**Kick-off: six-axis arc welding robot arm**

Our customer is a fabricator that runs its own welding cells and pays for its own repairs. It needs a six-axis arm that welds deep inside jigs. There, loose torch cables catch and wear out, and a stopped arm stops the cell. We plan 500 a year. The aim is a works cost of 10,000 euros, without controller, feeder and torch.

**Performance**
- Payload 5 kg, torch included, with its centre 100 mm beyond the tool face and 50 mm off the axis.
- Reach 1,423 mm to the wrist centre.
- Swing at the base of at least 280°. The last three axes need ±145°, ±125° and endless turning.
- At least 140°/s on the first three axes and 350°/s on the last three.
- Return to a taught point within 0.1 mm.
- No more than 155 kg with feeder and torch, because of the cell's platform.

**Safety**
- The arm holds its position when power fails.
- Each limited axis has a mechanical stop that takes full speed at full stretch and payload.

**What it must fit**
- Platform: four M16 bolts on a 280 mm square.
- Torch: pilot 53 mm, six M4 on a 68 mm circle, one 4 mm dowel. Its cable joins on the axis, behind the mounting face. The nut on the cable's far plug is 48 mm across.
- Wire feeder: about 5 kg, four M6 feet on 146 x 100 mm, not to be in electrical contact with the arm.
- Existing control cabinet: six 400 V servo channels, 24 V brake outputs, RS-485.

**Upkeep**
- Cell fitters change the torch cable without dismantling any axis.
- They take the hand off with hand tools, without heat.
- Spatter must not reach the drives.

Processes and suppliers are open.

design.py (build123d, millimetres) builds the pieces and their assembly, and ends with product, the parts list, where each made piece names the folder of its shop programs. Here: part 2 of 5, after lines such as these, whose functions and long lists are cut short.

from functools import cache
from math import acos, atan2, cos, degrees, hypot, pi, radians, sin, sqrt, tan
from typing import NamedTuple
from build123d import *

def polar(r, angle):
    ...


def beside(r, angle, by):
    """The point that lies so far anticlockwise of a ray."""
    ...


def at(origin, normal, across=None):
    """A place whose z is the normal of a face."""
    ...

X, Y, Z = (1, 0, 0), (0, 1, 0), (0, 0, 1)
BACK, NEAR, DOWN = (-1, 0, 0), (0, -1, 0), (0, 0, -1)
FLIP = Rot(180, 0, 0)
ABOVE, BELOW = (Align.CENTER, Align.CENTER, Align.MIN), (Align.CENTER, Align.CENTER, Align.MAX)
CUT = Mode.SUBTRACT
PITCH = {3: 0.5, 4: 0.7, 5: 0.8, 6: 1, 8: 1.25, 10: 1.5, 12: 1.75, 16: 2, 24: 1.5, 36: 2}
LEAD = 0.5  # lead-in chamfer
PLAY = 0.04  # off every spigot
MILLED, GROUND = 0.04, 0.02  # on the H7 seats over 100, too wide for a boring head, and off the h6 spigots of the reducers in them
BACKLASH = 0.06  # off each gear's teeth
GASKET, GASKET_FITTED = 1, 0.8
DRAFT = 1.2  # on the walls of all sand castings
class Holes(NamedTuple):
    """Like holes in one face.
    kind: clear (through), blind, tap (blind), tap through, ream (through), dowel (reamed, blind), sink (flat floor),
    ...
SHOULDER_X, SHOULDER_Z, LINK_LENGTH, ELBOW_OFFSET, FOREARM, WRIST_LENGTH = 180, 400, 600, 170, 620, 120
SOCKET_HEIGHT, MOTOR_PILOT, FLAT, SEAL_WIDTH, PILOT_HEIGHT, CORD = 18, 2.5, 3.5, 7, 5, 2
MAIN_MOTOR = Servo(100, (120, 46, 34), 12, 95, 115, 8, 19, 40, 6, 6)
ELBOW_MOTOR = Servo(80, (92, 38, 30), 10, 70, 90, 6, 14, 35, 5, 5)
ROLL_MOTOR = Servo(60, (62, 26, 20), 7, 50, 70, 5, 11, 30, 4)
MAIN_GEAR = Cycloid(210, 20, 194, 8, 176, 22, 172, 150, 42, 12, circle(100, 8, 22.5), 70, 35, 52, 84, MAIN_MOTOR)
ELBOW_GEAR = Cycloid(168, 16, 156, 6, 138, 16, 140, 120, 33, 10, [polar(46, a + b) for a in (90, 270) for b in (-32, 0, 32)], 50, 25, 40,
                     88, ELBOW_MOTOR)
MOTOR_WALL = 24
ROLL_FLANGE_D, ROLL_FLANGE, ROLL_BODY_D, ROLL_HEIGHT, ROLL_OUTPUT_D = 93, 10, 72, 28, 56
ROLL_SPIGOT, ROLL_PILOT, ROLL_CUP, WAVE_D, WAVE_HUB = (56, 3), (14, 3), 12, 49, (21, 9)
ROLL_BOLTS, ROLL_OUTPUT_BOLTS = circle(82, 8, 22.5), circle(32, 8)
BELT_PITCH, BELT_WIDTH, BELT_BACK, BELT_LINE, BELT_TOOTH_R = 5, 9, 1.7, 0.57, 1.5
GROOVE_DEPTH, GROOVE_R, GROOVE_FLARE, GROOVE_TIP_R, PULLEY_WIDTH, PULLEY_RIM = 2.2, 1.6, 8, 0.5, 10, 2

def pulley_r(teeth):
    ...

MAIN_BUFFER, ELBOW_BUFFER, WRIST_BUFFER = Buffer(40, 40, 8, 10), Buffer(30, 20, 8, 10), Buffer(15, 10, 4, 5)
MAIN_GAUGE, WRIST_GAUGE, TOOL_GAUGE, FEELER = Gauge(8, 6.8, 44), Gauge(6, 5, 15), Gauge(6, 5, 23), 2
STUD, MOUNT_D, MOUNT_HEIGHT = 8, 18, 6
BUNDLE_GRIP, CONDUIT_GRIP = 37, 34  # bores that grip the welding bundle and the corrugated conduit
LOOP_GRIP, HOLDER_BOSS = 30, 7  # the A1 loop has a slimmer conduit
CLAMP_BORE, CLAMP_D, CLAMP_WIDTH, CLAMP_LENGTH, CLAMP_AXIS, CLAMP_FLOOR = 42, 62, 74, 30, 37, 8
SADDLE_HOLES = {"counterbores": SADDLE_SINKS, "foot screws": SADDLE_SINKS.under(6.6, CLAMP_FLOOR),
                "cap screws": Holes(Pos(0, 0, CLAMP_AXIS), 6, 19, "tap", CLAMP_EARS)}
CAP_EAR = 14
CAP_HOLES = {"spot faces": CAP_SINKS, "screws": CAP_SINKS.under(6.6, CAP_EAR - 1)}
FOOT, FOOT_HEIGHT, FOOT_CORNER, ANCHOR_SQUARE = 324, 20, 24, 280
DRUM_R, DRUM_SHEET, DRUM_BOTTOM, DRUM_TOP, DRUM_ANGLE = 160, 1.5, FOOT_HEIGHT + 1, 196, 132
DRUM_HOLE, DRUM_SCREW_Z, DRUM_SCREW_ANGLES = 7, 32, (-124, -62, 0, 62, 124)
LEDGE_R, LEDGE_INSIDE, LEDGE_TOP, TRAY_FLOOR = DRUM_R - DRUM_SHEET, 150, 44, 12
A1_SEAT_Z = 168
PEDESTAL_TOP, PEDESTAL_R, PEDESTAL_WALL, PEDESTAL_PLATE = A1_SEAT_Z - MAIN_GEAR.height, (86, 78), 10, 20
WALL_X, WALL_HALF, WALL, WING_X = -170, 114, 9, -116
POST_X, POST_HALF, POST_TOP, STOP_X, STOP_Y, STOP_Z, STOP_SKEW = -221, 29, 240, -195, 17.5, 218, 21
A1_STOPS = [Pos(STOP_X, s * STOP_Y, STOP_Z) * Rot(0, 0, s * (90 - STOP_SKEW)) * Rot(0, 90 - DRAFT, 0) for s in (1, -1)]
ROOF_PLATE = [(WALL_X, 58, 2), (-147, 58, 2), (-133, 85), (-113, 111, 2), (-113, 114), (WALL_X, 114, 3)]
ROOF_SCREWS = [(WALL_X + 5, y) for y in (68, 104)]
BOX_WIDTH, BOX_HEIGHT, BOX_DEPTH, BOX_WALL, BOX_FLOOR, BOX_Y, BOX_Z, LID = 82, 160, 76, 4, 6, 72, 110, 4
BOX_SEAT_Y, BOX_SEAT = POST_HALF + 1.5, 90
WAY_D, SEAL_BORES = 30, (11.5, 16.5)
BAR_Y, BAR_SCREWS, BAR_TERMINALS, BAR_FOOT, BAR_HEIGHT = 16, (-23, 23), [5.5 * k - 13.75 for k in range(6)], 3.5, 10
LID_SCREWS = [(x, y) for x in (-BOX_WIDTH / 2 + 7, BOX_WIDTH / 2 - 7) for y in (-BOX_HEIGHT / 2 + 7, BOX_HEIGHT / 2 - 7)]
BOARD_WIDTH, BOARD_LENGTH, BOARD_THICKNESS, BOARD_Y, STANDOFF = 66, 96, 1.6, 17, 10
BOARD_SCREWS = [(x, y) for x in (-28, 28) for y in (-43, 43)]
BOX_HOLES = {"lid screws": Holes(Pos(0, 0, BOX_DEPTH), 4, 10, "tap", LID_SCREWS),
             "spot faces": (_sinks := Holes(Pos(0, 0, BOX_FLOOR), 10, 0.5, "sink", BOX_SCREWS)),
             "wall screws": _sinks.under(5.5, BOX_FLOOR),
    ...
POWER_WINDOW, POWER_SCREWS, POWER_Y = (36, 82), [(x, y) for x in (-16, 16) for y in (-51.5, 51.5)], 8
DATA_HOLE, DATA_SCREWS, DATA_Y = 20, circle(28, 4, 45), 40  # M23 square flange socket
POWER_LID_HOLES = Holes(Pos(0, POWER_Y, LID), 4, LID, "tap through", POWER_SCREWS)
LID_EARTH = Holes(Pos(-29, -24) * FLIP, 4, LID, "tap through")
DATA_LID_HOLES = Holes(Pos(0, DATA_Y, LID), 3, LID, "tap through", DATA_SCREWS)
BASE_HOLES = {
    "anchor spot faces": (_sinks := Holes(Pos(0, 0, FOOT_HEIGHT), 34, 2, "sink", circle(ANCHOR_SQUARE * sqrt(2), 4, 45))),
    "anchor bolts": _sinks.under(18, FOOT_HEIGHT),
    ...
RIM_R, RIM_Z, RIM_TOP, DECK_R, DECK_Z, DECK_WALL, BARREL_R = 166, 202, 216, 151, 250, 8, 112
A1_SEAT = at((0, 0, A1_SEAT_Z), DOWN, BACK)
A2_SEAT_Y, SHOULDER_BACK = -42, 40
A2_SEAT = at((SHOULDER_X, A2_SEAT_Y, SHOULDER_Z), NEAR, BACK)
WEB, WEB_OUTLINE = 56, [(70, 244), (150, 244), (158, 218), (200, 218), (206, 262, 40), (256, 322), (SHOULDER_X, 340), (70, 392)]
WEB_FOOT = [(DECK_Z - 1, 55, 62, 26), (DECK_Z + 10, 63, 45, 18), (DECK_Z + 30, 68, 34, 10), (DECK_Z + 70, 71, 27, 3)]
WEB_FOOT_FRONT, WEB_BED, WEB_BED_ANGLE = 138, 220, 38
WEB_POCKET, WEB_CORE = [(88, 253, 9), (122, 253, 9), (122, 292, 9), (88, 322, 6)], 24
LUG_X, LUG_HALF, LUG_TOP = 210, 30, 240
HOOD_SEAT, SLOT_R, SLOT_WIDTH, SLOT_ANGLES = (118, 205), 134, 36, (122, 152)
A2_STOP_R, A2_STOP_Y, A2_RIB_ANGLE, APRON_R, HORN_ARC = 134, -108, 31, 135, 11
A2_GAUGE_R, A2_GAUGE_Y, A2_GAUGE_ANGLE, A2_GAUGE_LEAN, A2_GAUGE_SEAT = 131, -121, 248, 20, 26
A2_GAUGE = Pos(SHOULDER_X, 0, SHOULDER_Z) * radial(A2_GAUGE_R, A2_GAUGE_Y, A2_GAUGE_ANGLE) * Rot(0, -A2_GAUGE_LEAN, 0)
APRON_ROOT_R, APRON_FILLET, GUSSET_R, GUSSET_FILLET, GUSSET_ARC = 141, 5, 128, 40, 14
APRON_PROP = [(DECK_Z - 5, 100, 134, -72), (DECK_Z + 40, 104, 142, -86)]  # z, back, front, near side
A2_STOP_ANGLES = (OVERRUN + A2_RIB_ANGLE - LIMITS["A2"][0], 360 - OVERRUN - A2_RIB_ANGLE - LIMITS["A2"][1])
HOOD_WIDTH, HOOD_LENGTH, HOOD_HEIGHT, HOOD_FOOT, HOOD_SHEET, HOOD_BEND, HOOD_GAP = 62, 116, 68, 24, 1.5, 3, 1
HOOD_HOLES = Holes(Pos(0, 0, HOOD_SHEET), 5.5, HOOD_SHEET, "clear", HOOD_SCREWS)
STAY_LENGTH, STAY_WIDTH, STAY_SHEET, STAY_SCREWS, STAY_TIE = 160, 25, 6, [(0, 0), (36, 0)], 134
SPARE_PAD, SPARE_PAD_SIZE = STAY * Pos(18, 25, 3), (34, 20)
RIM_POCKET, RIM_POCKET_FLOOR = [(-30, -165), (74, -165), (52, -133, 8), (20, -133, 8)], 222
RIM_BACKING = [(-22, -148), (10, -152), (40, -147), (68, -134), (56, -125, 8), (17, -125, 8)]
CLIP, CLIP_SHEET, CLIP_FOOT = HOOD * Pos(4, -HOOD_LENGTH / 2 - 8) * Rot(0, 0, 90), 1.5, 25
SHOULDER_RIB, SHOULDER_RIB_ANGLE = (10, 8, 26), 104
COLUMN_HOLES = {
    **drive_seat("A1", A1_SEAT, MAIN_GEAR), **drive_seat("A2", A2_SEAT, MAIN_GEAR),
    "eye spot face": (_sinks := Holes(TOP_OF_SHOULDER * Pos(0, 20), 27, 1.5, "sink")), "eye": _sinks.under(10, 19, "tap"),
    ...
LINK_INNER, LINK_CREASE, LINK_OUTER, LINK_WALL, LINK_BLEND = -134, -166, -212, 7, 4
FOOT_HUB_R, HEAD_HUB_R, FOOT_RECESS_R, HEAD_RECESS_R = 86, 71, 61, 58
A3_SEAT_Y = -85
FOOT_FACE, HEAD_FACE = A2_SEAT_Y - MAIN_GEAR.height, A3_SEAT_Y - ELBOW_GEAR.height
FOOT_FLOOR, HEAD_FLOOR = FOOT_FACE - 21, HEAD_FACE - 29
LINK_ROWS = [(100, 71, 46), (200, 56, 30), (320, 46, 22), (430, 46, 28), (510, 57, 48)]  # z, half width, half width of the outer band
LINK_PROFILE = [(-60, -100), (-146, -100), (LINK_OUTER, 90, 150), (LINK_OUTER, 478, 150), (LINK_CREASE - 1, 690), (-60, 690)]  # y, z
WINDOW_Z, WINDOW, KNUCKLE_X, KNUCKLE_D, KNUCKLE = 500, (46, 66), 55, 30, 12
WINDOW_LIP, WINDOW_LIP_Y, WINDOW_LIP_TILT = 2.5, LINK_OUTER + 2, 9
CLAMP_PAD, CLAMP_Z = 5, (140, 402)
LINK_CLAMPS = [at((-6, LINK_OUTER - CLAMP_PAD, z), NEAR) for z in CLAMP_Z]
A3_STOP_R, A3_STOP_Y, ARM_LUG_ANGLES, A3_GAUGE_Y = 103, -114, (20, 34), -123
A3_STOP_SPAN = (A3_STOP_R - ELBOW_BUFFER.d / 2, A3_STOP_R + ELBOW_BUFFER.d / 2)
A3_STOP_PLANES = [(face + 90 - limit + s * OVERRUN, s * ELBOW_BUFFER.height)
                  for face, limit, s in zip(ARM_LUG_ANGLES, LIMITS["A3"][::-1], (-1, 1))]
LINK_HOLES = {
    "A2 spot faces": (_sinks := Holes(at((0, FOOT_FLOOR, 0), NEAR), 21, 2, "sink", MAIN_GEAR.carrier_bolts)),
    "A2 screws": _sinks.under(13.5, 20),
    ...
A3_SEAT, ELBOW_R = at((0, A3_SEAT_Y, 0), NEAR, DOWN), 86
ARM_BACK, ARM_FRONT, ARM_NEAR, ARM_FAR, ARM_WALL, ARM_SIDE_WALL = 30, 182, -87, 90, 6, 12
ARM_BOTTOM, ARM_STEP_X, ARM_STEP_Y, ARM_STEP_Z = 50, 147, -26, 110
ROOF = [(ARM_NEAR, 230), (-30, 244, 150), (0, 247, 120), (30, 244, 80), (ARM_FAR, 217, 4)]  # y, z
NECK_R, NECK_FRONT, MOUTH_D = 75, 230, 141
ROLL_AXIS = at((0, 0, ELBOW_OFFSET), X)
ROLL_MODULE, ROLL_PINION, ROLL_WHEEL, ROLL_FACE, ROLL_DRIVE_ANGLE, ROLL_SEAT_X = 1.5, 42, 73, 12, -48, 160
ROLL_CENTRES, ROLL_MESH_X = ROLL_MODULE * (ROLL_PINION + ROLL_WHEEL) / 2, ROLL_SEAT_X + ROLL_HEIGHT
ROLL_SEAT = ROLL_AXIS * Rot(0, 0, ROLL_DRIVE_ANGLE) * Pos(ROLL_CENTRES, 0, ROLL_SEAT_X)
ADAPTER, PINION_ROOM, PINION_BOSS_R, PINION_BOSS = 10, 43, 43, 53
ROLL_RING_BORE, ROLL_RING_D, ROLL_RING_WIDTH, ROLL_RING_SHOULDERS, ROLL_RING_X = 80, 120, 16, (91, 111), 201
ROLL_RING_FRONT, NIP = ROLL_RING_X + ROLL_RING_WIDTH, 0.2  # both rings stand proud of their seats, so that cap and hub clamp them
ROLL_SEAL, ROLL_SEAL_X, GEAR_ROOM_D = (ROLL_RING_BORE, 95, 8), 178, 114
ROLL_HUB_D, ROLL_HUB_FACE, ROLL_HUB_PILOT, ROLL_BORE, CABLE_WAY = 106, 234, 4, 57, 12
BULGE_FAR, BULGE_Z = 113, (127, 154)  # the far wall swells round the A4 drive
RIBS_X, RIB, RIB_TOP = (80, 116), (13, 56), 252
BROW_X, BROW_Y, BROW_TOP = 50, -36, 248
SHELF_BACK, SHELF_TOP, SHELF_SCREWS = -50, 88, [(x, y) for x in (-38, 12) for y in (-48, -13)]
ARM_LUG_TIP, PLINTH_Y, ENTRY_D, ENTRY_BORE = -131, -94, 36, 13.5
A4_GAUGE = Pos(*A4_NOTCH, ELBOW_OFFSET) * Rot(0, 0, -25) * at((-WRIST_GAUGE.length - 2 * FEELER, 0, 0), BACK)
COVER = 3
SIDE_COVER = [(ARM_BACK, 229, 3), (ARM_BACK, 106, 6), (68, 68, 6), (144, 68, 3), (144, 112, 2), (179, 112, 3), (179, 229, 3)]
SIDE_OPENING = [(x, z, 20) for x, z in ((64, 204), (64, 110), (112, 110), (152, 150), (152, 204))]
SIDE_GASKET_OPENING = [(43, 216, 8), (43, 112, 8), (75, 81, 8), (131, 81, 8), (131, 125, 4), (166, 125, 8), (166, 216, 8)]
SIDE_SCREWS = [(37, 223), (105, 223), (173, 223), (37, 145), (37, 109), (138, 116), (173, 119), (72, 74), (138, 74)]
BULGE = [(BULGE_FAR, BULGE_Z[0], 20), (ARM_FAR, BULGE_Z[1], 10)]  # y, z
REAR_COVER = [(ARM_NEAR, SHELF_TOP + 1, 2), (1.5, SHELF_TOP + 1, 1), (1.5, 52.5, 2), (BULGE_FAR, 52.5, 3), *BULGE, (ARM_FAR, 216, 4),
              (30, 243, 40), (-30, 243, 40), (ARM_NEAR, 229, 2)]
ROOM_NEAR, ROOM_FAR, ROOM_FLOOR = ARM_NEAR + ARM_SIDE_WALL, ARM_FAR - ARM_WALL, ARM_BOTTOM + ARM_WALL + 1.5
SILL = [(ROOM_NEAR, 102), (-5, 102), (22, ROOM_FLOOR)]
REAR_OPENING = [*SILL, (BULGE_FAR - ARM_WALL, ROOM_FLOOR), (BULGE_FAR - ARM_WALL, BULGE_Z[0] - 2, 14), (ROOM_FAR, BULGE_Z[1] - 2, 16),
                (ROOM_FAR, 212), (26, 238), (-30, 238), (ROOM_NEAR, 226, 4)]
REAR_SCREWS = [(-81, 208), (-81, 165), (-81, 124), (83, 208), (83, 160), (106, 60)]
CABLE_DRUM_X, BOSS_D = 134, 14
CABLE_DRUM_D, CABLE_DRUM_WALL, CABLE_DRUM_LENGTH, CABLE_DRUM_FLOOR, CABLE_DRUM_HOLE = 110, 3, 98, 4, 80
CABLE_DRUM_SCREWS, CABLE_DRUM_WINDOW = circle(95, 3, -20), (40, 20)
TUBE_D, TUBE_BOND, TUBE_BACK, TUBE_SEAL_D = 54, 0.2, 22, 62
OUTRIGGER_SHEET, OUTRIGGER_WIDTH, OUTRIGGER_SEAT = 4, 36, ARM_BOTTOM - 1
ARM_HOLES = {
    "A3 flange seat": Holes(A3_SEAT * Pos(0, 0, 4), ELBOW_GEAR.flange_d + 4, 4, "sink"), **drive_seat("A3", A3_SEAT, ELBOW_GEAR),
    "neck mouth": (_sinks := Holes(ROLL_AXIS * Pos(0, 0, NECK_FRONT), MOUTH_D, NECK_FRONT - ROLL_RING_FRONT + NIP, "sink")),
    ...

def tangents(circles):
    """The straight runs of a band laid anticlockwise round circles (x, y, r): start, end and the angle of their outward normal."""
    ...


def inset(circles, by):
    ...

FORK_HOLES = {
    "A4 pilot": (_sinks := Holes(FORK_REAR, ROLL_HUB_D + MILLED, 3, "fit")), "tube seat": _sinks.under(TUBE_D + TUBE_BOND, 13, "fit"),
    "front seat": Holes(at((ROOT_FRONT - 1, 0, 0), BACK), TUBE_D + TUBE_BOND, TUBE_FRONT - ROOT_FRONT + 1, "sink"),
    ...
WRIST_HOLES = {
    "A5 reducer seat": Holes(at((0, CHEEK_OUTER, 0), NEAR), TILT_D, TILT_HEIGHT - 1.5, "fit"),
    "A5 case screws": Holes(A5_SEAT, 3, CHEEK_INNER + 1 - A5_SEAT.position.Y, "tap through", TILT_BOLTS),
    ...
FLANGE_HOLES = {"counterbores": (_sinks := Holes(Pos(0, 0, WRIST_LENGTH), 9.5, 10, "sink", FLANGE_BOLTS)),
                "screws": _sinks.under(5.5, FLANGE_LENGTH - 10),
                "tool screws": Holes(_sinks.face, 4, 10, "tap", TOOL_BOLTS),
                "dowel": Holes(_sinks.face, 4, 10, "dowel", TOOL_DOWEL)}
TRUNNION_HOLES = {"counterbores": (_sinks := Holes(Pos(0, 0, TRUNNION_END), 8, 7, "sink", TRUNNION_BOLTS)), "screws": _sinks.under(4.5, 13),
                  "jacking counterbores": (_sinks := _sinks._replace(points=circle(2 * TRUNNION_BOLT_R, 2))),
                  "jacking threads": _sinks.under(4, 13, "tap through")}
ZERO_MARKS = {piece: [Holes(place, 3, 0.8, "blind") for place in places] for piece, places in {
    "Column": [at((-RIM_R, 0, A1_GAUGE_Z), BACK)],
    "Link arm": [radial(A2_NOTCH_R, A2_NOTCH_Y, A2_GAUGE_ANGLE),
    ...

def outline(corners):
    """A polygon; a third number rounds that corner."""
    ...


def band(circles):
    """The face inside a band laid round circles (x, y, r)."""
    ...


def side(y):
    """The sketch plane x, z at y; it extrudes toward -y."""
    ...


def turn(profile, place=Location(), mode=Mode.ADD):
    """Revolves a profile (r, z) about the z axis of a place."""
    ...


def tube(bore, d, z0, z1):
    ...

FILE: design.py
def spigot(d, height, play=PLAY):
    """The profile of a pilot with its lead-in."""
    r = (d - play) / 2
    return [(0, 0), (r, 0), (r, height - LEAD), (r - LEAD, height), (0, height)]


def drill(*rows):
    """Cuts rows of holes; a blind thread has its tap drill three pitches deeper."""
    for row in rows:
        r, z = row.d / 2, -row.depth
        profile = [(0, 0), (r + LEAD, 0), (r, -LEAD)] if row.kind == "fit" else [(0, 0), (r, 0)]
        if row.kind == "tap":
            core, floor = r - PITCH[row.d] / 2, z - 3 * PITCH[row.d]
            profile += [(r, z), (core, z), (core, floor), (0, floor - core * tan(radians(31)))]
        elif row.kind == "dowel":
            profile += [(r, z), (r - 0.1, z), (r - 0.1, z - 0.6), (0, z - 0.6 - (r - 0.1) * tan(radians(20)))]
        else:
            profile += [(r, z), (0, z - r * tan(radians(31)) * (row.kind == "blind"))]
        with BuildPart() as tool:
            turn(profile)
        add([place * tool.part for place in row.places()], mode=CUT)


def half_tooth(module, teeth, r, backlash):
    """Half the angle of an involute tooth of 20 degrees at a radius."""
    involute = lambda a: tan(a) - a
    base = module * teeth / 2 * cos(radians(20))
    return degrees((pi / 2 - backlash / module) / teeth + involute(radians(20)) - involute(acos(min(base / r, 1))))


def gear_outline(module, teeth):
    radii = [module * (teeth / 2 + k) for k in (-1.25, 0, 1)]
    flank = [(r, half_tooth(module, teeth, r, BACKLASH)) for r in radii]
    with BuildSketch() as sketch:
        with BuildLine():
            for k in range(teeth):
                up, down, following = ([polar(r, 360 * n / teeth + s * a) for r, a in flank] for n, s in ((k, -1), (k, 1), (k + 1, -1)))
                ThreePointArc(*up)
                Line(up[2], down[2])
                ThreePointArc(*down[::-1])
                Line(down[0], following[0])
        make_face()
    return sketch.sketch


def tooth_gaps(module, teeth):
    with BuildSketch() as sketch:
        Circle(module * (teeth / 2 + 2))
        add(gear_outline(module, teeth), mode=CUT)
    return sketch.sketch


def groove_arcs(teeth):
    """The centres of the root and of one rounded tip of the HTD groove that lies on +x, and the normal of the flank between them."""
    root, flank, normal = Vector(pulley_r(teeth) - GROOVE_DEPTH + GROOVE_R, 0), *(Vector(polar(1, GROOVE_FLARE + a)) for a in (0, 90))
    start = root + normal * (GROOVE_R + GROOVE_TIP_R)
    along = sqrt((pulley_r(teeth) - GROOVE_TIP_R) ** 2 - start.dot(normal) ** 2) - start.dot(flank)
    return root, start + flank * along, normal


def belt_grooves(teeth):
    (root, tip, normal), r = groove_arcs(teeth), pulley_r(teeth)
    flank = [root + normal * GROOVE_R, tip - normal * GROOVE_TIP_R, tip + (tip.normalized() - normal).normalized() * GROOVE_TIP_R,
             tip.normalized() * r]
    with BuildSketch() as sketch:
        Circle(r + 1)
        with BuildLine():
            for k in range(teeth):
                down, up, following = ([beside(p.X, 360 * n / teeth, s * p.Y) for p in flank] for n, s in ((k, -1), (k, 1), (k + 1, -1)))
                ThreePointArc(*down[:0:-1])
                Line(down[1], down[0])
                ThreePointArc(down[0], polar(r - GROOVE_DEPTH, 360 * k / teeth), up[0])
                Line(up[0], up[1])
                ThreePointArc(*up[1:])
                ThreePointArc(up[3], polar(r, 360 * (k + 0.5) / teeth), following[3])
        make_face(mode=CUT)
    return sketch.sketch


def pulley(profile, teeth, z, *holes, motor=None):
    """The belt's track begins at z; the keyway is that of the motor's shaft."""
    with BuildPart() as wheel:
        turn(profile)
        turn(tube(2 * pulley_r(teeth) - 1, 2 * pulley_r(teeth) + 1, z, z + PULLEY_WIDTH))
        extrude(Plane.XY.offset(z) * belt_grooves(teeth), PULLEY_WIDTH, mode=CUT)
        if motor:
            with Locations((0, 0, z)):
                Box(motor.keyway(), motor.key, 2 * motor.shaft_length, align=(Align.MIN, Align.CENTER, Align.CENTER), mode=CUT)
        drill(*holes)
    return wheel.part


def toothed_belt(wheels):
    with BuildPart() as belt:  # the teeth that lie in the pulleys are left off
        with BuildSketch():
            add(band(inset(wheels, -BELT_BACK)))
            add(band(wheels), mode=CUT)
            with Locations(*[Location(a + (b - a).normalized() * s - polar(0.4, angle)) for a, b, angle in tangents(wheels)
                             for s in range(17, int((b - a).length) - 15, BELT_PITCH)]):
                Circle(BELT_TOOTH_R)
        extrude(amount=BELT_WIDTH / 2, both=True)
    return belt.part


def drafted(section, *heights):
    """Extrudes a section, narrowing along its normal and widening against it."""
    for height in heights:
        extrude(section, height, taper=DRAFT if height > 0 else -DRAFT)


def set_screw_hole(d, r, z):
    """A thread from radius r into the bore, on the +x side."""
    return Holes(at((r, 0, z), X), d, r - 3, "tap through")


def flat_gasket(outside, opening, screws):
    with BuildPart() as gasket:
        with BuildSketch():
            add(outside)
            add(opening, mode=CUT)
            with Locations(*screws):
                Circle(4.5)
                Circle(2.25, mode=CUT)
        extrude(amount=GASKET)
    return gasket.part


def oil_room(gear):
    return [(0, 1), (gear.spigot_d / 2 - 5, 1), (gear.spigot_d / 2 - 5, MOTOR_WALL - gear.motor_face, 8), (0, MOTOR_WALL - gear.motor_face)]


# ---------------------------------------------------------------- base

@cache
def base_skin():
    with BuildPart() as base:
        with BuildSketch():
            RectangleRounded(FOOT, FOOT, FOOT_CORNER)
        extrude(amount=FOOT_HEIGHT, taper=2)
        fillet(base.edges().group_by(Axis.Z)[-1], 2)
        turn([(0, 1), (LEDGE_R + 0.4, 1), (LEDGE_R - 0.5, LEDGE_TOP), (0, LEDGE_TOP)])
        with BuildSketch(Plane(Pos(-LEDGE_INSIDE, 0, 1))):
            Rectangle(24, 2 * BOX_Y)
        extrude(amount=LEDGE_TOP - 5, taper=DRAFT)
        # the tray in which the A1 cable loop rolls
        turn([(0, TRAY_FLOOR), (LEDGE_INSIDE - 1, TRAY_FLOOR, 5), (LEDGE_INSIDE, LEDGE_TOP), (0, LEDGE_TOP)], mode=CUT)
        turn([(0, 1), (PEDESTAL_R[0] + 12, 1), (PEDESTAL_R[0] + 12, TRAY_FLOOR), (PEDESTAL_R[0], TRAY_FLOOR, 8),
              (PEDESTAL_R[1], PEDESTAL_TOP), (0, PEDESTAL_TOP)])
        # the back wall for the boxes, with its wings
        with BuildSketch():
            inner, face, back = WALL_HALF - WALL - 4, WALL_X + WALL + 5, WALL_X - 6
            add(outline([(back, -WALL_HALF - 2), (WING_X, -WALL_HALF - 2), (WING_X, -inner), (face, -inner, 6), (face, inner, 6),
                         (WING_X, inner), (WING_X, WALL_HALF + 2), (back, WALL_HALF + 2)]))
        extrude(amount=DRUM_TOP, taper=DRAFT)
        # the post for the A1 buffers, whose seats face the column's lug as it arrives
        with BuildPart():
            with BuildSketch():
                add(outline([(POST_X, -POST_HALF, 8), (WALL_X + 3, -POST_HALF), (WALL_X + 3, POST_HALF), (POST_X, POST_HALF, 8)]))
            extrude(amount=POST_TOP, taper=DRAFT)
            with Locations(*[stop * Pos(MAIN_BUFFER.d / 2 + 1, 0) for stop in A1_STOPS]):
                Box(60, 90, 40, align=(Align.MAX, Align.CENTER, Align.MIN), mode=CUT)
    return base.part


BASE_ROOM = [(0, 0), (PEDESTAL_R[0] - PEDESTAL_WALL, 0), (PEDESTAL_R[1] - PEDESTAL_WALL + 1, PEDESTAL_TOP - PEDESTAL_PLATE - 1, 6),
             (0, PEDESTAL_TOP - PEDESTAL_PLATE - 1)]


def make_base():
    with BuildPart() as base:
        add(base_skin())
        turn(BASE_ROOM, mode=CUT)
        with Locations(*[(WALL_X, s * (BOX_SEAT_Y + BOX_SEAT / 2), 0) for s in (1, -1)]):
            Box(10, BOX_SEAT, DRUM_TOP, align=(Align.MAX, Align.CENTER, Align.MIN), mode=CUT)
        turn(spigot(MAIN_GEAR.pilot, PILOT_HEIGHT), Pos(0, 0, PEDESTAL_TOP))
        drill(*BASE_HOLES.values())
    return base.part


def make_base_cover():
    with BuildPart() as cover:
        revolve(Rot(0, 0, -DRUM_ANGLE) * (Plane.XZ * outline(tube(2 * LEDGE_R, 2 * DRUM_R, DRUM_BOTTOM, DRUM_TOP))), Axis.Z, 2 * DRUM_ANGLE)
        drill(*[Holes(BASE_HOLES[f"cover screw {k}"].places(2)[0], DRUM_HOLE, 4) for k in range(1, 6)])
    return cover.part


def make_roof_plate():
    with BuildPart() as plate:  # closes a back corner of the base against spatter
        extrude(outline(ROOF_PLATE), DRUM_SHEET)
        drill(Holes(Pos(0, 0, DRUM_SHEET), 4.5, DRUM_SHEET, "clear", ROOF_SCREWS))
    return plate.part


def make_brush_strip():
    with BuildPart() as strip:
        section = [(LEDGE_R - 1, DRUM_TOP - 6), (LEDGE_R, DRUM_TOP - 6), (LEDGE_R, DRUM_TOP), (DRUM_R, DRUM_TOP), (DRUM_R, DRUM_TOP - 8),
                   (DRUM_R + 2.5, DRUM_TOP - 8),
                   (DRUM_R + 2.5, DRUM_TOP + 2), (DRUM_R + 1, RIM_Z - 0.8), (LEDGE_R, RIM_Z - 0.8), (LEDGE_R - 1, DRUM_TOP + 2)]
        revolve(Rot(0, 0, -DRUM_ANGLE) * (Plane.XZ * outline(section)), Axis.Z, 2 * DRUM_ANGLE)
    return strip.part


def box_mouth():
    with BuildSketch() as mouth:
        Rectangle(BOX_WIDTH - 2 * BOX_WALL, BOX_HEIGHT - 2 * BOX_WALL)
        with Locations(*LID_SCREWS):
            Rectangle(10, 10, mode=CUT)
        fillet(mouth.vertices(), 3)
    return mouth.sketch


@cache
def box_casting():
    with BuildPart() as box:
        with BuildSketch(Plane.XY.offset(BOX_DEPTH)):
            RectangleRounded(BOX_WIDTH, BOX_HEIGHT, 7)
        extrude(amount=-BOX_DEPTH, taper=DRAFT)
        extrude(Plane.XY.offset(BOX_DEPTH) * box_mouth(), BOX_FLOOR - BOX_DEPTH, taper=DRAFT, mode=CUT)
    return box.part


def make_junction_box():
    with BuildPart() as box:
        add(box_casting())
        drill(*BOX_HOLES.values())
    return box.part


def make_box_seal(bore):
    with BuildPart() as seal:  # lines the way through the box's floor and the base's wall, and grips the bundle
        r, end = WAY_D / 2, -WALL - 6
        turn([(r - 2, end), (r - 1, end), (r, end + 1), (r, BOX_FLOOR), (r + 3, BOX_FLOOR), (r + 3, BOX_FLOOR + 2),
              (bore / 2, BOX_FLOOR + 2), (bore / 2, 0)])
    return seal.part


def make_earth_bar():
    with BuildPart() as bar:
        Box(2 * BAR_SCREWS[1] + 10, 10, BAR_FOOT, align=ABOVE)
        Box(2 * BAR_SCREWS[1] - 11, 10, BAR_HEIGHT, align=ABOVE)
        drill(Holes(Pos(0, 0, BAR_FOOT), 4.5, BAR_FOOT, "clear", [(x, 0) for x in BAR_SCREWS]),
              Holes(Pos(0, 0, BAR_HEIGHT), 3.5, 7, "sink", [(x, 0) for x in BAR_TERMINALS]))
    return bar.part


def make_box_gasket():
    return flat_gasket(RectangleRounded(BOX_WIDTH, BOX_HEIGHT, 7), box_mouth(), LID_SCREWS)


def box_lid(opening, *threads):
    with BuildPart() as lid:
        with BuildSketch():
            RectangleRounded(BOX_WIDTH, BOX_HEIGHT, 7)
            add(opening, mode=CUT)
        extrude(amount=LID)
        drill(Holes(Pos(0, 0, LID), 4.5, LID, "clear", LID_SCREWS), *threads)
    return lid.part


def make_motor_box_lid():
    return box_lid(Pos(0, POWER_Y) * RectangleRounded(*POWER_WINDOW, 2), POWER_LID_HOLES, LID_EARTH)


def make_resolver_box_lid():
    return box_lid(Pos(0, DATA_Y) * Circle(DATA_HOLE / 2), DATA_LID_HOLES)


def make_resolver_board():
    with BuildPart() as board:
        Box(BOARD_WIDTH, BOARD_LENGTH, BOARD_THICKNESS, align=ABOVE)
        drill(Holes(Pos(0, 0, BOARD_THICKNESS), 3.2, BOARD_THICKNESS, "clear", BOARD_SCREWS))
    return board.part


def make_standoff():
    with BuildPart() as standoff:
        with BuildSketch():
            RegularPolygon(2.75, 6, major_radius=False)
        extrude(amount=STANDOFF)
        Cylinder(1.5, 5, align=BELOW)
        drill(Holes(Pos(0, 0, STANDOFF), 3, 7, "sink"))
    return standoff.part


def make_motor_socket():
    with BuildPart() as socket:
        with BuildSketch():
            RectangleRounded(44, 114, 4)
        extrude(amount=4)
        with BuildSketch():
            RectangleRounded(43, 93, 5)
        extrude(amount=28)
        with BuildSketch(Plane.XY.offset(28)):
            RectangleRounded(35, 84, 2)
        extrude(amount=-6, mode=CUT)
        Box(POWER_WINDOW[0] - 2, POWER_WINDOW[1] - 4, 8, align=BELOW)
        # the earth contact of its frame, which mates first
        with Locations((POWER_EARTH[0], -POWER_EARTH[1], 22)):
            Box(10, 2, 5, align=ABOVE)
        drill(Holes(Pos(0, 0, 4), 4.5, 4, "clear", POWER_SCREWS), Holes(Pos(0, 0, 22), 2.5, 8, "sink", POWER_PINS))
    return socket.part


POWER_PINS = [(7 * column - 10.5, 6 * row - 27) for row in range(10) for column in range(4)]
POWER_EARTH = (0, 35)


def make_data_socket():
    with BuildPart() as socket:
        with BuildSketch():
            RectangleRounded(27, 27, 3)
        extrude(amount=3)
        turn([(0, -6), (DATA_HOLE / 2 - 0.3, -6), (DATA_HOLE / 2 - 0.3, 1), (11, 1), (11, 22), (9, 22), (9, 10), (0, 10)])
        drill(Holes(Pos(0, 0, 3), 3.4, 3, "clear", DATA_SCREWS))
    return socket.part

# ---------------------------------------------------------------- column

@cache
def column_skin():
    with BuildPart() as column:
        ceiling = DECK_Z - DECK_WALL
        turn([(0, A1_SEAT_Z), (BARREL_R, A1_SEAT_Z), (BARREL_R + 2, ceiling, 5), (DECK_R - DECK_WALL, ceiling, 5), (DECK_R + 1, RIM_Z),
              (RIM_R, RIM_Z), (RIM_R - 0.5, RIM_TOP, 3),
              (DECK_R + 7, RIM_TOP, 3), (DECK_R, DECK_Z, 7), (0, DECK_Z)])
        # the hood's seat
        seat = outline([(DECK_R - 2, RIM_TOP - 2), (RIM_R - 2, RIM_TOP - 2), (RIM_R - 3, DECK_Z, 4), (DECK_R - 12, DECK_Z),
                        (DECK_R - 12, DECK_Z - 4), (DECK_R - 4, DECK_Z - 4)])
        revolve(Rot(0, 0, HOOD_SEAT[0]) * (Plane.XZ * seat), Axis.Z, HOOD_SEAT[1] - HOOD_SEAT[0])
        # the shoulder on its web
        depth = A2_SEAT_Y - SHOULDER_BACK
        turn([(0, 0), (BARREL_R - 6, 0), (BARREL_R - 6, -1), (BARREL_R, -1, 3), (BARREL_R, depth, 7), (0, depth)], A2_SEAT)
        # a small rib stands out from its back edge, beside the lifting eye
        width, thick, out = SHOULDER_RIB
        with BuildSketch(side(SHOULDER_BACK + out)):
            with Locations(Pos(SHOULDER_X, SHOULDER_Z) * Rot(0, 0, SHOULDER_RIB_ANGLE) * Pos(BARREL_R - thick / 2 - 0.5, 0)):
                RectangleRounded(thick, width, 2)
        extrude(amount=out + 10)
        with BuildSketch(side(WEB / 2)):
            add(outline(WEB_OUTLINE))
        extrude(amount=WEB)
        # the web's foot spreads over the A1 barrel in two ribs a side, and the deck is solid under it
        loft([Plane.XY.offset(z) * outline([(back, -half, r), (WEB_FOOT_FRONT, -half, r), (WEB_FOOT_FRONT, half, r), (back, half, r)])
              for z, back, half, r in WEB_FOOT], ruled=True)
        for hand in (1, -1):
            extrude(side(hand * WEB_CORE / 2) * outline(WEB_POCKET), -hand * WEB, taper=-DRAFT, mode=CUT)
        bed = outline([(BARREL_R - 2, WEB_BED), (DECK_R + 1, WEB_BED), (DECK_R - 4, ceiling + 2), (BARREL_R - 2, ceiling + 2)])
        revolve(Rot(0, 0, -WEB_BED_ANGLE) * (Plane.XZ * bed), Axis.Z, 2 * WEB_BED_ANGLE)
        # a spare pad beside the stay, and the pocket in the deck's rim
        with BuildSketch(Plane(SPARE_PAD * Pos(0, 0, -4))):
            RectangleRounded(*SPARE_PAD_SIZE, 4)
        extrude(amount=4, taper=10)
        extrude(Plane.XY.offset(RIM_POCKET_FLOOR - DECK_WALL) * outline(RIM_BACKING), DECK_Z - RIM_POCKET_FLOOR + 1)
        extrude(Plane.XY.offset(DECK_Z) * outline(RIM_POCKET), RIM_POCKET_FLOOR - DECK_Z, taper=8, mode=CUT)
        # the A1 stop lug
        with BuildSketch(Plane.XY.offset(RIM_Z)):
            add(outline([(DECK_R - 3, -LUG_HALF), (LUG_X, -LUG_HALF, 3), (LUG_X, LUG_HALF, 3), (DECK_R - 3, LUG_HALF)]))
        extrude(amount=LUG_TOP - RIM_Z, taper=DRAFT)
        # an apron grows out of barrel and web under the link's hub, with a horn for an A2 buffer at each end
        (first, last), half, a2 = A2_STOP_ANGLES, MAIN_BUFFER.d / 2, Pos(SHOULDER_X, 0, SHOULDER_Z)
        inner, outer, tip = A2_STOP_R - half, A2_STOP_R + half, A2_STOP_Y - half - 1
        apron = [(inner, tip), (APRON_R, tip), (APRON_R, A2_STOP_Y + 4), (APRON_ROOT_R, A2_STOP_Y + 2 * half, 40),
                 (APRON_ROOT_R, -WEB_CORE / 2, 10), (BARREL_R - 4, WEB_CORE / 2), (BARREL_R - 4, A2_SEAT_Y + 1),
                 (inner, A2_SEAT_Y + 1, APRON_FILLET)]
        horn = [(APRON_R - 2, tip), (outer, tip, 3), (outer, A2_STOP_Y + half, 10), (APRON_R - 2, A2_SEAT_Y - 10)]
        for section, angle, arc in ((apron, first, last - first), (horn, first, HORN_ARC), (horn, last - HORN_ARC, HORN_ARC)):
            revolve(a2 * Rot(0, -angle, 0) * outline(section), Axis(a2.position, NEAR), arc)
        with BuildSketch(Plane(A2_GAUGE)):  # the seat of the A2 gauge
            RectangleRounded(A2_GAUGE_SEAT, A2_GAUGE_SEAT, 3)
        extrude(amount=8, taper=-10, mode=CUT)
        # a gusset runs each of its ends out into the barrel, and a prop stands under its middle
        crest = A2_SEAT_Y - GUSSET_FILLET - APRON_FILLET
        gusset = outline([(inner, crest), (GUSSET_R, crest), (GUSSET_R, -WEB / 2, 10), (BARREL_R - 4, 0), *apron[-2:]])
        for end, hand in ((first, -1), (last, 1)):
            with BuildPart():
                revolve(a2 * Rot(0, -min(end, end + hand * GUSSET_ARC), 0) * gusset, Axis(a2.position, NEAR), GUSSET_ARC)
                turn(tube(0, 2 * GUSSET_FILLET + 1, 0, outer), a2 * Rot(0, -end, 0) * at((0, crest, hand * GUSSET_FILLET), X), CUT)
        loft([Plane.XY.offset(z) * outline([(back, near, 12), (front, near, 12), (front, 0), (back, 0)])
              for z, back, front, near in APRON_PROP])
        for seat in (A1_SEAT, A2_SEAT):
            with BuildSketch(Plane(seat * MAIN_GEAR.motor_place())):
                RectangleRounded(MAIN_MOTOR.frame + 4, MAIN_MOTOR.frame + 4, 8)
            extrude(amount=3)
    return column.part


@cache
def column_rooms():
    with BuildPart() as rooms:
        for seat in (A1_SEAT, A2_SEAT):
            turn(oil_room(MAIN_GEAR), seat)
    return rooms.part


def make_column():
    with BuildPart() as column:
        add(column_skin())
        add(column_rooms(), mode=CUT)
        # the harness rises through this slot
        with BuildSketch(Plane.XY.offset(DECK_Z)):
            with BuildLine(mode=Mode.PRIVATE):
                way = CenterArc((0, 0), SLOT_R, SLOT_ANGLES[0], SLOT_ANGLES[1] - SLOT_ANGLES[0])
            SlotArc(way, SLOT_WIDTH)
        extrude(amount=RIM_Z - DECK_Z - 1, dir=Z, mode=CUT)
        drill(*COLUMN_HOLES.values(), *ZERO_MARKS["Column"])
    return column.part


def make_cable_hood():
    with BuildPart() as hood:
        w, h, t, r = HOOD_WIDTH / 2, HOOD_HEIGHT, HOOD_SHEET, HOOD_BEND
        with BuildSketch(side(0)):
            add(outline([(-w, HOOD_GAP), (-w + t, HOOD_GAP), (-w + t, h - t, r), (w - t, h - t, r), (w - t, 0, r + t), (w + HOOD_FOOT, 0),
                         (w + HOOD_FOOT, t), (w, t, r), (w, h, r + t), (-w, h, r + t)]))
        extrude(amount=HOOD_LENGTH / 2, both=True)
        drill(HOOD_HOLES)
    return hood.part


def make_conduit_stay():
    with BuildPart() as stay:
        with BuildSketch():
            with Locations((STAY_LENGTH / 2 - 10, 0)):
                RectangleRounded(STAY_LENGTH, STAY_WIDTH, 4)
            # two slots for the tie
            with Locations(*[(STAY_TIE + shift, 0) for shift in (-7, 7)]):
                SlotOverall(11, 5, rotation=90, mode=CUT)
        extrude(amount=STAY_SHEET)
        drill(Holes(Pos(0, 0, STAY_SHEET), 6.6, STAY_SHEET, "clear", STAY_SCREWS))
    return stay.part


def make_lifting_eye():
    with BuildPart() as eye:  # DIN 580 M10
        turn([(0, -17), (5, -17), (5, 0), (12.5, 0), (12.5, 3), (8, 8), (0, 8)])
        with Locations((0, 0, 23.5)):
            Torus(17.5, 4.5, rotation=(90, 0, 0))
    return eye.part


def make_oil_plug():
    with BuildPart() as plug:
        turn([(0, -9), (5, -9), (5, 0), (9, 0), (9, 3), (8, 4), (0, 4)])
        with BuildSketch(Plane.XY.offset(4)):
            RegularPolygon(2.5, 6, major_radius=False)
        extrude(amount=-5, mode=CUT)
    return plug.part


def make_buffer(size):
    with BuildPart() as buffer:
        r = size.screw / 2
        turn([(0, -size.stud), (r, -size.stud), (r, 0), (size.d / 2, 0), (size.d / 2, size.height, size.d / 10), (0, size.height)])
    return buffer.part


def make_gauge_cartridge(size):
    with BuildPart() as cartridge:  # with its protective cap
        r, barrel, end = size.screw / 2, size.bore / 2 - 0.1, -size.length
        turn([(0, end - FEELER), (1, end - 1), (1, end), (barrel, end), (barrel, -size.screw), (r, -size.screw), (r, 0), (r + 1, 0),
              (r + 1, size.screw + 1, 1), (0, size.screw + 1)])
        with BuildSketch():
            RegularPolygon(r + 1.5, 6, major_radius=False)
        extrude(amount=2.5)
    return cartridge.part


HOLDER_THREAD = Holes(FLIP, 6, HOLDER_BOSS, "sink")


def holder_band(grip, tilt=0):
    return Pos(0, 0, HOLDER_BOSS + grip / 2 + 1 + tilt / 10) * Rot(0, tilt, 0)


def make_conduit_holder(grip, tilt=0):
    with BuildPart() as holder:  # a hinged steel band on a tapped boss; the conduit lies along x
        Cylinder(6.5, HOLDER_BOSS + 6, align=ABOVE)
        turn(tube(0, grip + 3, -7, 7), holder_band(grip, tilt) * Rot(0, 90, 0))
        turn(tube(0, grip, -16, 16), holder_band(grip, tilt) * Rot(0, 90, 0), CUT)
        drill(HOLDER_THREAD)
    return holder.part


CLIP_AXIS = CONDUIT_GRIP / 2 + CLIP_SHEET


def make_conduit_clip():
    with BuildPart() as clip:  # DIN 3016; the conduit lies along x
        with BuildSketch(Plane.YZ):
            Rectangle(CLIP_FOOT + 7, 2 * CLIP_SHEET, align=Align.MIN)
            with Locations((0, CLIP_AXIS)):
                Circle(CLIP_AXIS)
                Circle(CONDUIT_GRIP / 2, mode=CUT)
        extrude(amount=7, both=True)
        drill(Holes(Pos(0, CLIP_FOOT, 2 * CLIP_SHEET), 6.4, 2 * CLIP_SHEET))
    return clip.part


def make_tie_mount():
    with BuildPart() as mount:  # the bundle lies along x
        turn([(0, -STUD), (3, -STUD), (3, 0), (MOUNT_D / 2, 0), (MOUNT_D / 2, MOUNT_HEIGHT, 1), (0, MOUNT_HEIGHT)])
        with Locations((0, 0, MOUNT_HEIGHT / 2)):
            Box(8, MOUNT_D, 2.2, mode=CUT)
    return mount.part


# ---------------------------------------------------------------- link arm

def link_outline(foot, head, widths):
    """Two hubs and the waist between them."""
    with BuildSketch() as sketch:
        with BuildLine():
            flank = [(foot, 0), *((w, row[0]) for w, row in zip(widths, LINK_ROWS)), (head, LINK_LENGTH)]
            ThreePointArc((-foot, 0), (0, -foot), (foot, 0))
            Spline(*flank, tangents=[(0, 1), (0, 1)])
            ThreePointArc((head, LINK_LENGTH), (0, LINK_LENGTH + head), (-head, LINK_LENGTH))
            Spline(*[(-x, z) for x, z in flank[::-1]], tangents=[(0, -1), (0, -1)])
        make_face()
    return sketch.sketch


@cache
def link_skin():
    with BuildPart() as link:
        loft([side(LINK_INNER) * link_outline(FOOT_HUB_R + 2, HEAD_HUB_R + 1, [r[1] + 1 for r in LINK_ROWS]),
              side(LINK_CREASE) * link_outline(FOOT_HUB_R + 1, HEAD_HUB_R, [r[1] for r in LINK_ROWS]),
              side(LINK_OUTER - 2) * link_outline(FOOT_HUB_R - 14, HEAD_HUB_R - 5, [r[2] - 1 for r in LINK_ROWS])], ruled=True)
        with BuildSketch(Plane.YZ):
            add(outline(LINK_PROFILE))
        extrude(amount=2 * FOOT_HUB_R, both=True, mode=Mode.INTERSECT)
        fillet([e for f in link.faces() if f.normal_at().Y < -0.9 for e in f.edges() if e.geom_type != GeomType.LINE], LINK_BLEND)
        turn([(0, 0), (FOOT_HUB_R - 1, 0), (FOOT_HUB_R + 0.5, FOOT_FACE - LINK_INNER + 1), (0, FOOT_FACE - LINK_INNER + 1)],
             at((0, FOOT_FACE, 0), NEAR))
        turn([(0, 0), (HEAD_HUB_R - 2, 0), (HEAD_HUB_R - 1, HEAD_FACE - LINK_INNER + 1), (0, HEAD_FACE - LINK_INNER + 1)],
             at((0, HEAD_FACE, LINK_LENGTH), NEAR))
        # the A2 stop rib, and the block for the A3 buffers
        flank = [(26, FOOT_HUB_R - 14), *((*beside(A2_STOP_R + s * (MAIN_BUFFER.d / 2 + 2), 90 - A2_RIB_ANGLE, MAIN_BUFFER.height), 3)
                                          for s in (-1, 1))]
        rib = outline([*flank, *((-x, *rest) for x, *rest in flank[::-1])])
        drafted(-(side(A2_STOP_Y) * rib).face(), FOOT_FACE - 3 - A2_STOP_Y, LINK_INNER - 1 - A2_STOP_Y)
        (inner, outer), (front, back) = A3_STOP_SPAN, A3_STOP_PLANES
        block = outline([(*corner, 2) for corner in (beside(inner - 1, *back), beside(outer + 2, *back), beside(outer + 2, *front),
                                                     beside(inner - 1, *front), polar(inner + 1, (front[0] + back[0]) / 2 + 180))])
        drafted(-(side(A3_STOP_Y) * Pos(0, LINK_LENGTH) * block).face(), PLINTH_Y - 3 - A3_STOP_Y, LINK_INNER - 1 - A3_STOP_Y)
        # the knuckle on the front flank, under the head
        turn([(0, 0), (KNUCKLE_D / 2, 0), (KNUCKLE_D / 2 - 1, KNUCKLE, 4), (0, KNUCKLE)], at((KNUCKLE_X, LINK_INNER, WINDOW_Z), NEAR))
        # the raised lip round the window
        with BuildSketch(Plane(at((0, WINDOW_LIP_Y, WINDOW_Z - 4), NEAR) * Rot(-WINDOW_LIP_TILT, 0, 0))):
            SlotOverall(WINDOW[1] + 2 * WINDOW_LIP + 1, WINDOW[0] + 2 * WINDOW_LIP, rotation=90)
        extrude(amount=-8, taper=-35)
        for clamp in LINK_CLAMPS:
            with BuildSketch(Plane(clamp * Pos(0, 0, -CLAMP_PAD - 6))):
                RectangleRounded(36, CLAMP_LENGTH + 1, 5)
            extrude(amount=CLAMP_PAD + 6, taper=DRAFT)
    return link.part


@cache
def link_room():
    """One core: both recesses, the cable way between them, and its window."""
    with BuildPart() as room:
        rows = [(30, 54, 34, 22), *((z, min(w, 62), b, 0) for z, w, b in LINK_ROWS[:-1]), (505, 55, 40, 8), (532, 50, 36, 15)]
        for z, width, top, drop in rows:
            w, b, outer = width - LINK_WALL, top - LINK_WALL / 2, LINK_OUTER + LINK_WALL + drop
            with BuildSketch(Plane.XY.offset(z)):
                add(outline([(s * x, y, 6) for s in (1, -1)
                             for x, y in [(b, outer), (w, LINK_CREASE + 1), (w, LINK_INNER - LINK_WALL)][::s]]))
        loft()
        with Locations(*LINK_HOLES["mounts"].floors()):
            Cone(10, 13, 13, align=ABOVE, mode=CUT)
        turn([(0, 0), (FOOT_RECESS_R, 0), (FOOT_RECESS_R + 3, 130), (0, 130)], at((0, FOOT_FLOOR, 0), NEAR))
        turn([(0, 0), (HEAD_RECESS_R, 0, 2), (HEAD_RECESS_R + 7, 98), (0, 98)], at((0, HEAD_FLOOR, LINK_LENGTH), NEAR))
        with BuildSketch(side(LINK_CREASE - 6)):
            with Locations((0, WINDOW_Z - 4)):
                SlotOverall(WINDOW[1], WINDOW[0], rotation=90)
        extrude(amount=64)
    return room.part


def make_link_arm():
    with BuildPart() as link:
        add(link_skin())
        add(link_room(), mode=CUT)
        turn(spigot(MAIN_GEAR.pilot, PILOT_HEIGHT), at((0, FOOT_FACE, 0), Y))
        turn(spigot(ELBOW_GEAR.pilot, PILOT_HEIGHT), at((0, HEAD_FACE, LINK_LENGTH), Y))
        drill(*LINK_HOLES.values(), *ZERO_MARKS["Link arm"])
    return link.part


def make_clamp_saddle():
    with BuildPart() as saddle:  # the bundle lies along y
        with BuildSketch(side(0)):
            w, top = CLAMP_WIDTH / 2, CLAMP_AXIS
            add(outline([(-w + 10, 0), (w - 10, 0), (w, 10), (w, top), (-w, top), (-w, 10)]))
            with Locations((0, CLAMP_AXIS)):
                Circle(CLAMP_BORE / 2, mode=CUT)
        extrude(amount=CLAMP_LENGTH / 2, both=True)
        drill(*SADDLE_HOLES.values())
    return saddle.part


def make_clamp_cap():
    with BuildPart() as cap:
        with BuildSketch(side(0)) as section:
            Circle(CLAMP_D / 2)
            RectangleRounded(CLAMP_WIDTH, 2 * CAP_EAR, 3)
            fillet([v for v in section.vertices() if abs(hypot(v.X, v.Y) - CLAMP_D / 2) < 0.01 and v.Y > 1], 6)
            Circle(CLAMP_BORE / 2, mode=CUT)
            split(bisect_by=Plane.XZ, keep=Keep.BOTTOM)
        extrude(amount=CLAMP_LENGTH / 2, both=True)
        drill(*CAP_HOLES.values())
    return cap.part


def make_clamp_liner(bore):
    with BuildPart() as liner:
        r, half = CLAMP_BORE / 2, CLAMP_LENGTH / 2
        turn([(bore / 2, -half - 3, 2), (r + 3, -half - 3), (r + 3, -half), (r, -half), (r, half), (r + 3, half), (r + 3, half + 3),
              (bore / 2, half + 3, 2)])
    return liner.part


# ---------------------------------------------------------------- arm housing

@cache
def arm_skin():
    with BuildPart() as arm:
        back, top = ARM_BACK - 4, RIB_TOP + 5
        stepped = [(back, ARM_BOTTOM), (ARM_STEP_X, ARM_BOTTOM, 6), (ARM_STEP_X, ARM_STEP_Z, 3), (ARM_FRONT, ARM_STEP_Z, 5),
                   (ARM_FRONT, top), (back, top)]
        full = [(back, ARM_BOTTOM), (ARM_FRONT, ARM_BOTTOM, 14), (ARM_FRONT, top), (back, top)]
        for profile, y in ((stepped, ARM_NEAR), (full, ARM_STEP_Y), (full, BULGE_FAR + 1)):
            extrude(side(0) * outline(profile), -y, taper=DRAFT)
        turn([(0, ARM_FRONT - 6), (NECK_R + 11, ARM_FRONT - 6), (NECK_R + 11, ARM_FRONT - 3), (NECK_R, ARM_FRONT - 3, 10),
              (NECK_R, NECK_FRONT), (0, NECK_FRONT)], at((0, 0, ELBOW_OFFSET), X, DOWN))
        with BuildSketch(Plane.YZ.offset(ARM_BACK)):
            add(outline([(BULGE_FAR, 0), (ARM_NEAR - 1, 0), (ARM_NEAR - 1, ROOF[0][1]), *ROOF[1:], *BULGE[::-1]]))
        extrude(amount=NECK_FRONT, mode=Mode.INTERSECT)
        # the boss round the A4 pinion
        root = ARM_FRONT - ROLL_SEAT_X - 3
        turn([(0, root - 3), (PINION_BOSS_R + 4, root - 3), (PINION_BOSS_R + 4, root), (PINION_BOSS_R, root, 3),
              (PINION_BOSS_R, PINION_BOSS, 8), (0, PINION_BOSS)], ROLL_SEAT)
        # the elbow's barrel, with the feeder's seat on top and the motor's pad behind
        turn([(0, 0), (ELBOW_R - 1, 0), (ELBOW_R + 1, A3_SEAT_Y), (0, A3_SEAT_Y)], A3_SEAT)
        with BuildPart():
            extrude(side(0) * outline([(SHELF_BACK - 2, 55), (ARM_BACK + 5, 55), (ARM_BACK + 5, SHELF_TOP + 5),
                                       (SHELF_BACK - 2, SHELF_TOP + 5)]), -A3_SEAT_Y - 14, taper=DRAFT)
            split(bisect_by=Plane.XY.offset(SHELF_TOP), keep=Keep.BOTTOM)
        with BuildSketch(Plane(A3_SEAT * ELBOW_GEAR.motor_place())):
            RectangleRounded(ELBOW_MOTOR.frame + 4, ELBOW_MOTOR.frame + 4, 10)
        extrude(amount=4)
        # the A3 stop lug stands on a plinth, and that on a buttress between barrel and box
        (inner, outer), (low, high) = A3_STOP_SPAN, ARM_LUG_ANGLES
        extrude(side(0) * outline([(60, -45), (*polar(outer + 5, 12), 8), polar(outer + 5, 27), (50, ARM_BOTTOM + 4)]), -A3_SEAT_Y - 3,
                taper=DRAFT)
        plinth = [(inner + 1, 0), (outer, 14), (outer + 0.8, low), (outer + 0.8, high + 0.4), (inner - 0.8, high + 0.6), (inner - 0.8, low)]
        drafted(side(PLINTH_Y) * outline([(*polar(*corner), 2) for corner in plinth]), PLINTH_Y - A3_SEAT_Y - 4)
        lug = outline([(*polar(r, a), 2) for r, a in ((inner, low), (outer, low), (outer, high), (inner, high))])
        drafted(side(A3_STOP_Y) * lug, A3_STOP_Y - ARM_LUG_TIP, A3_STOP_Y - PLINTH_Y - 1)
        # the ear for the A4 gauge
        with BuildPart():
            with BuildSketch(side(NECK_R - 3)):
                with Locations((NECK_FRONT - 16, ELBOW_OFFSET)):
                    RectangleRounded(30, 18, 3)
            extrude(amount=-27, taper=DRAFT)
            with Locations(A4_GAUGE):
                Box(80, 80, 30, align=ABOVE, mode=CUT)
        # the brow over the rear cover, and the ribs for a load
        brow = outline([(0, 240), (0, BROW_TOP), (BROW_Y, BROW_TOP - 1, 2), (BROW_Y - 1, 240)])
        extrude(Plane.YZ.offset(ARM_BACK) * brow, BROW_X - ARM_BACK, X)
        with BuildSketch(Plane.XY.offset(RIB_TOP)):
            with Locations(*[(x, 0) for x in RIBS_X]):
                RectangleRounded(*RIB, 3)
        extrude(amount=-10)
        with BuildSketch(Plane.XY.offset(OUTRIGGER_SEAT)):
            add(outline([(124, -80, 3), (138, -80, 3), (140, -20), (162, -20), (163, 0), (122, 0)]))
        extrude(amount=5)
    return arm.part


@cache
def arm_room():
    """The motor and cable room, open at the back, the near side and the neck."""
    with BuildPart() as room:
        near, front, floor = ROOM_NEAR, ARM_FRONT - ARM_WALL - 2, ROOM_FLOOR
        with BuildSketch(Plane.YZ.offset(ARM_BACK)):
            add(outline([SILL[0], (1, SILL[0][1]), (1, floor), *REAR_OPENING[len(SILL):]]))
            with Locations(*REAR_SCREWS[3:]):
                Circle(7, mode=CUT)
        extrude(amount=front - ARM_BACK)
        extrude(side(3) * outline([(ARM_BACK, SHELF_TOP + 2), (ARM_BACK + 12, SHELF_TOP + 2), (74, floor), (front, floor), (front, 120),
                                   (ARM_BACK, 120)]), 3 - near)
        extrude(side(0) * outline([(front - 7, floor), (front, floor), (front, floor + 7)]), BULGE_FAR, both=True, mode=CUT)
        # the sill closes the rear cover's seat all round
        extrude(Plane.YZ.offset(ARM_BACK) * outline([*SILL, (near, floor)]), ARM_WALL, X, mode=CUT)
        with Locations((ARM_STEP_X - ARM_WALL - 2, ARM_STEP_Y + ARM_WALL, ARM_STEP_Z + ARM_WALL + 2)):
            Box(60, 80, 80, align=(Align.MIN, Align.MAX, Align.MAX), mode=CUT)
        extrude(side(near + 1) * outline(SIDE_OPENING), ARM_SIDE_WALL + 1)
        with Locations(*ARM_HOLES["drum screws"].places()):
            Cylinder(BOSS_D / 2, front - CABLE_DRUM_X, align=BELOW, mode=CUT)
        # the pad for the A4 drive, and the cored bores of drive and neck
        pad = ARM_HOLES["drive face"]
        turn(tube(0, pad.d + 8, -pad.depth, front - ROLL_SEAT_X), ROLL_SEAT, CUT)
        turn(tube(0, ROLL_BODY_D - 5, -pad.depth, PINION_ROOM), ROLL_SEAT)
        way, bore, mouth = CABLE_DRUM_HOLE / 2 - 1, GEAR_ROOM_D / 2 - 3, MOUTH_D / 2 - 3
        turn([(0, CABLE_DRUM_X), (way, CABLE_DRUM_X), (way, ROLL_MESH_X + 1), (bore, ROLL_MESH_X + 1), (bore, ROLL_RING_FRONT + 3),
              (mouth, ROLL_RING_FRONT + 3), (mouth, NECK_FRONT), (0, NECK_FRONT)], ROLL_AXIS)
    return room.part


def make_arm_housing():
    with BuildPart() as arm:
        add(arm_skin())
        add(arm_room(), mode=CUT)
        turn(oil_room(ELBOW_GEAR), A3_SEAT, CUT)
        drill(*ARM_HOLES.values())
    return arm.part


def make_arm_side_cover():
    with BuildPart() as cover:
        extrude(outline(SIDE_COVER), COVER)
        drill(Holes(Pos(0, 0, COVER), 4.5, COVER, "clear", SIDE_SCREWS))
    return cover.part


def make_arm_rear_cover():
    with BuildPart() as cover:
        extrude(outline(REAR_COVER), COVER)
        drill(Holes(Pos(0, 0, COVER), 4.5, COVER, "clear", REAR_SCREWS), Holes(Pos(0, ELBOW_OFFSET, COVER), TUBE_SEAL_D, COVER))
    return cover.part


def make_side_gasket():
    return flat_gasket(outline(SIDE_COVER), outline(SIDE_GASKET_OPENING), SIDE_SCREWS)


def make_rear_gasket():
    return flat_gasket(outline(REAR_COVER), outline(REAR_OPENING), REAR_SCREWS)


def make_tube_grommet():
    with BuildPart() as grommet:
        bore, groove, rim = TUBE_D / 2 + 0.2, TUBE_SEAL_D / 2, TUBE_SEAL_D / 2 + 2
        turn([(bore, -2), (rim, -2), (rim, 0), (groove, 0), (groove, COVER), (rim, COVER), (rim, COVER + 2), (bore, COVER + 2)])
    return grommet.part


def make_entry_grommet():
    with BuildPart() as grommet:
        r = ENTRY_D / 2
        turn([(r - 3, -12), (r - 1, -12), (r + 1.5, -9), (r, -9), (r, -0.7), (r + 3, -0.7), (r + 3, 2), (r - 6, 2), (ENTRY_BORE / 2, -2),
              (ENTRY_BORE / 2, -6)])
        with BuildSketch(Plane.XY.offset(-0.7)):
            RectangleRounded(ENTRY_D + 7, ENTRY_D + 10, 4)
            Circle(r, mode=CUT)
        extrude(amount=2.7)
    return grommet.part


CABLE_DRUM_PROFILE = [(CABLE_DRUM_HOLE / 2, 0), (CABLE_DRUM_D / 2, 0), (CABLE_DRUM_D / 2, CABLE_DRUM_LENGTH),
                      (CABLE_DRUM_D / 2 - CABLE_DRUM_WALL, CABLE_DRUM_LENGTH),
                      (CABLE_DRUM_D / 2 - CABLE_DRUM_WALL, CABLE_DRUM_FLOOR), (CABLE_DRUM_HOLE / 2, CABLE_DRUM_FLOOR)]
CABLE_DRUM_HOLES = Holes(FLIP, 4.5, CABLE_DRUM_FLOOR, "clear", [(x, -y) for x, y in CABLE_DRUM_SCREWS])
CABLE_DRUM_TIE = Holes(Rot(0, 0, 220) * at((CABLE_DRUM_D / 2, 0, CABLE_DRUM_LENGTH - 11), X), 6, CABLE_DRUM_WALL + 1, "clear",
                       [(0, -5), (0, 5)])


def make_cable_drum():
    with BuildPart() as drum:  # the wrist harness rolls in here as A4 turns
        turn(CABLE_DRUM_PROFILE)
        with Locations((-CABLE_DRUM_D / 2, 0, CABLE_DRUM_LENGTH)):
            Box(30, *CABLE_DRUM_WINDOW, align=BELOW, mode=CUT)
        drill(CABLE_DRUM_HOLES, CABLE_DRUM_TIE)
    return drum.part


# Adapter and pinion are drawn with z = 0 at the drive's seat. The gears run in grease, and the drive's faces are set with liquid gasket.
ADAPTER_BACK, _r, _bore, _floor = -ROLL_FLANGE - ADAPTER, ROLL_SPIGOT[0] / 2, ROLL_MOTOR.pilot / 2, -ROLL_FLANGE - ROLL_SPIGOT[1] - 0.5
ADAPTER_PROFILE = [(_bore + LEAD, ADAPTER_BACK), (ROLL_FLANGE_D / 2, ADAPTER_BACK), (ROLL_FLANGE_D / 2, -ROLL_FLANGE), (_r + LEAD, -ROLL_FLANGE),
                   (_r, -ROLL_FLANGE - LEAD), (_r, _floor), (_bore, _floor), (_bore, ADAPTER_BACK + LEAD)]
ADAPTER_HOLES = {"motor screws": Holes(_face := Pos(0, 0, ADAPTER_BACK) * FLIP, ROLL_MOTOR.screw, ADAPTER, "tap through", ROLL_MOTOR.bolts()),
                 "case screws": Holes(_face, 5.5, ADAPTER, "clear", ROLL_BOLTS)}
_r, _top = ROLL_MODULE * (ROLL_PINION / 2 + 1), ROLL_HEIGHT + ROLL_FACE
A4_PINION_PROFILE = [*((r, ROLL_HEIGHT - z) for r, z in spigot(*ROLL_PILOT, GROUND)[:0:-1]), (_r, ROLL_HEIGHT), (_r, _top), (0, _top)]

A4_PINION_HOLES = {"recess": (_sinks := Holes(Pos(0, 0, _top), 44, 6, "sink")),
                   "screws": Holes(_sinks.floors()[0], 6.6, ROLL_FACE - _sinks.depth, "clear", ROLL_OUTPUT_BOLTS)}


def make_a4_motor_adapter():
    with BuildPart() as adapter:
        turn(ADAPTER_PROFILE)
        drill(*ADAPTER_HOLES.values())
    return adapter.part


def make_a4_pinion():
    with BuildPart() as pinion:
        turn(A4_PINION_PROFILE)
        extrude(Plane.XY.offset(ROLL_HEIGHT) * tooth_gaps(ROLL_MODULE, ROLL_PINION), ROLL_FACE, mode=CUT)
        drill(*A4_PINION_HOLES.values())
    return pinion.part


# Gear, hub and bearing are drawn along A4, with z = 0 over A3.
A4_TEETH_X, A4_GEAR_X = (ROLL_MESH_X + 0.5, ROLL_MESH_X + ROLL_FACE - 0.5), (ROLL_SEAL_X + 1, ROLL_RING_FRONT - ROLL_HUB_PILOT - NIP)
_r, _bore, _shoulder, (_back, _front) = ROLL_RING_BORE / 2, ROLL_BORE / 2, ROLL_RING_SHOULDERS[0] / 2, A4_GEAR_X
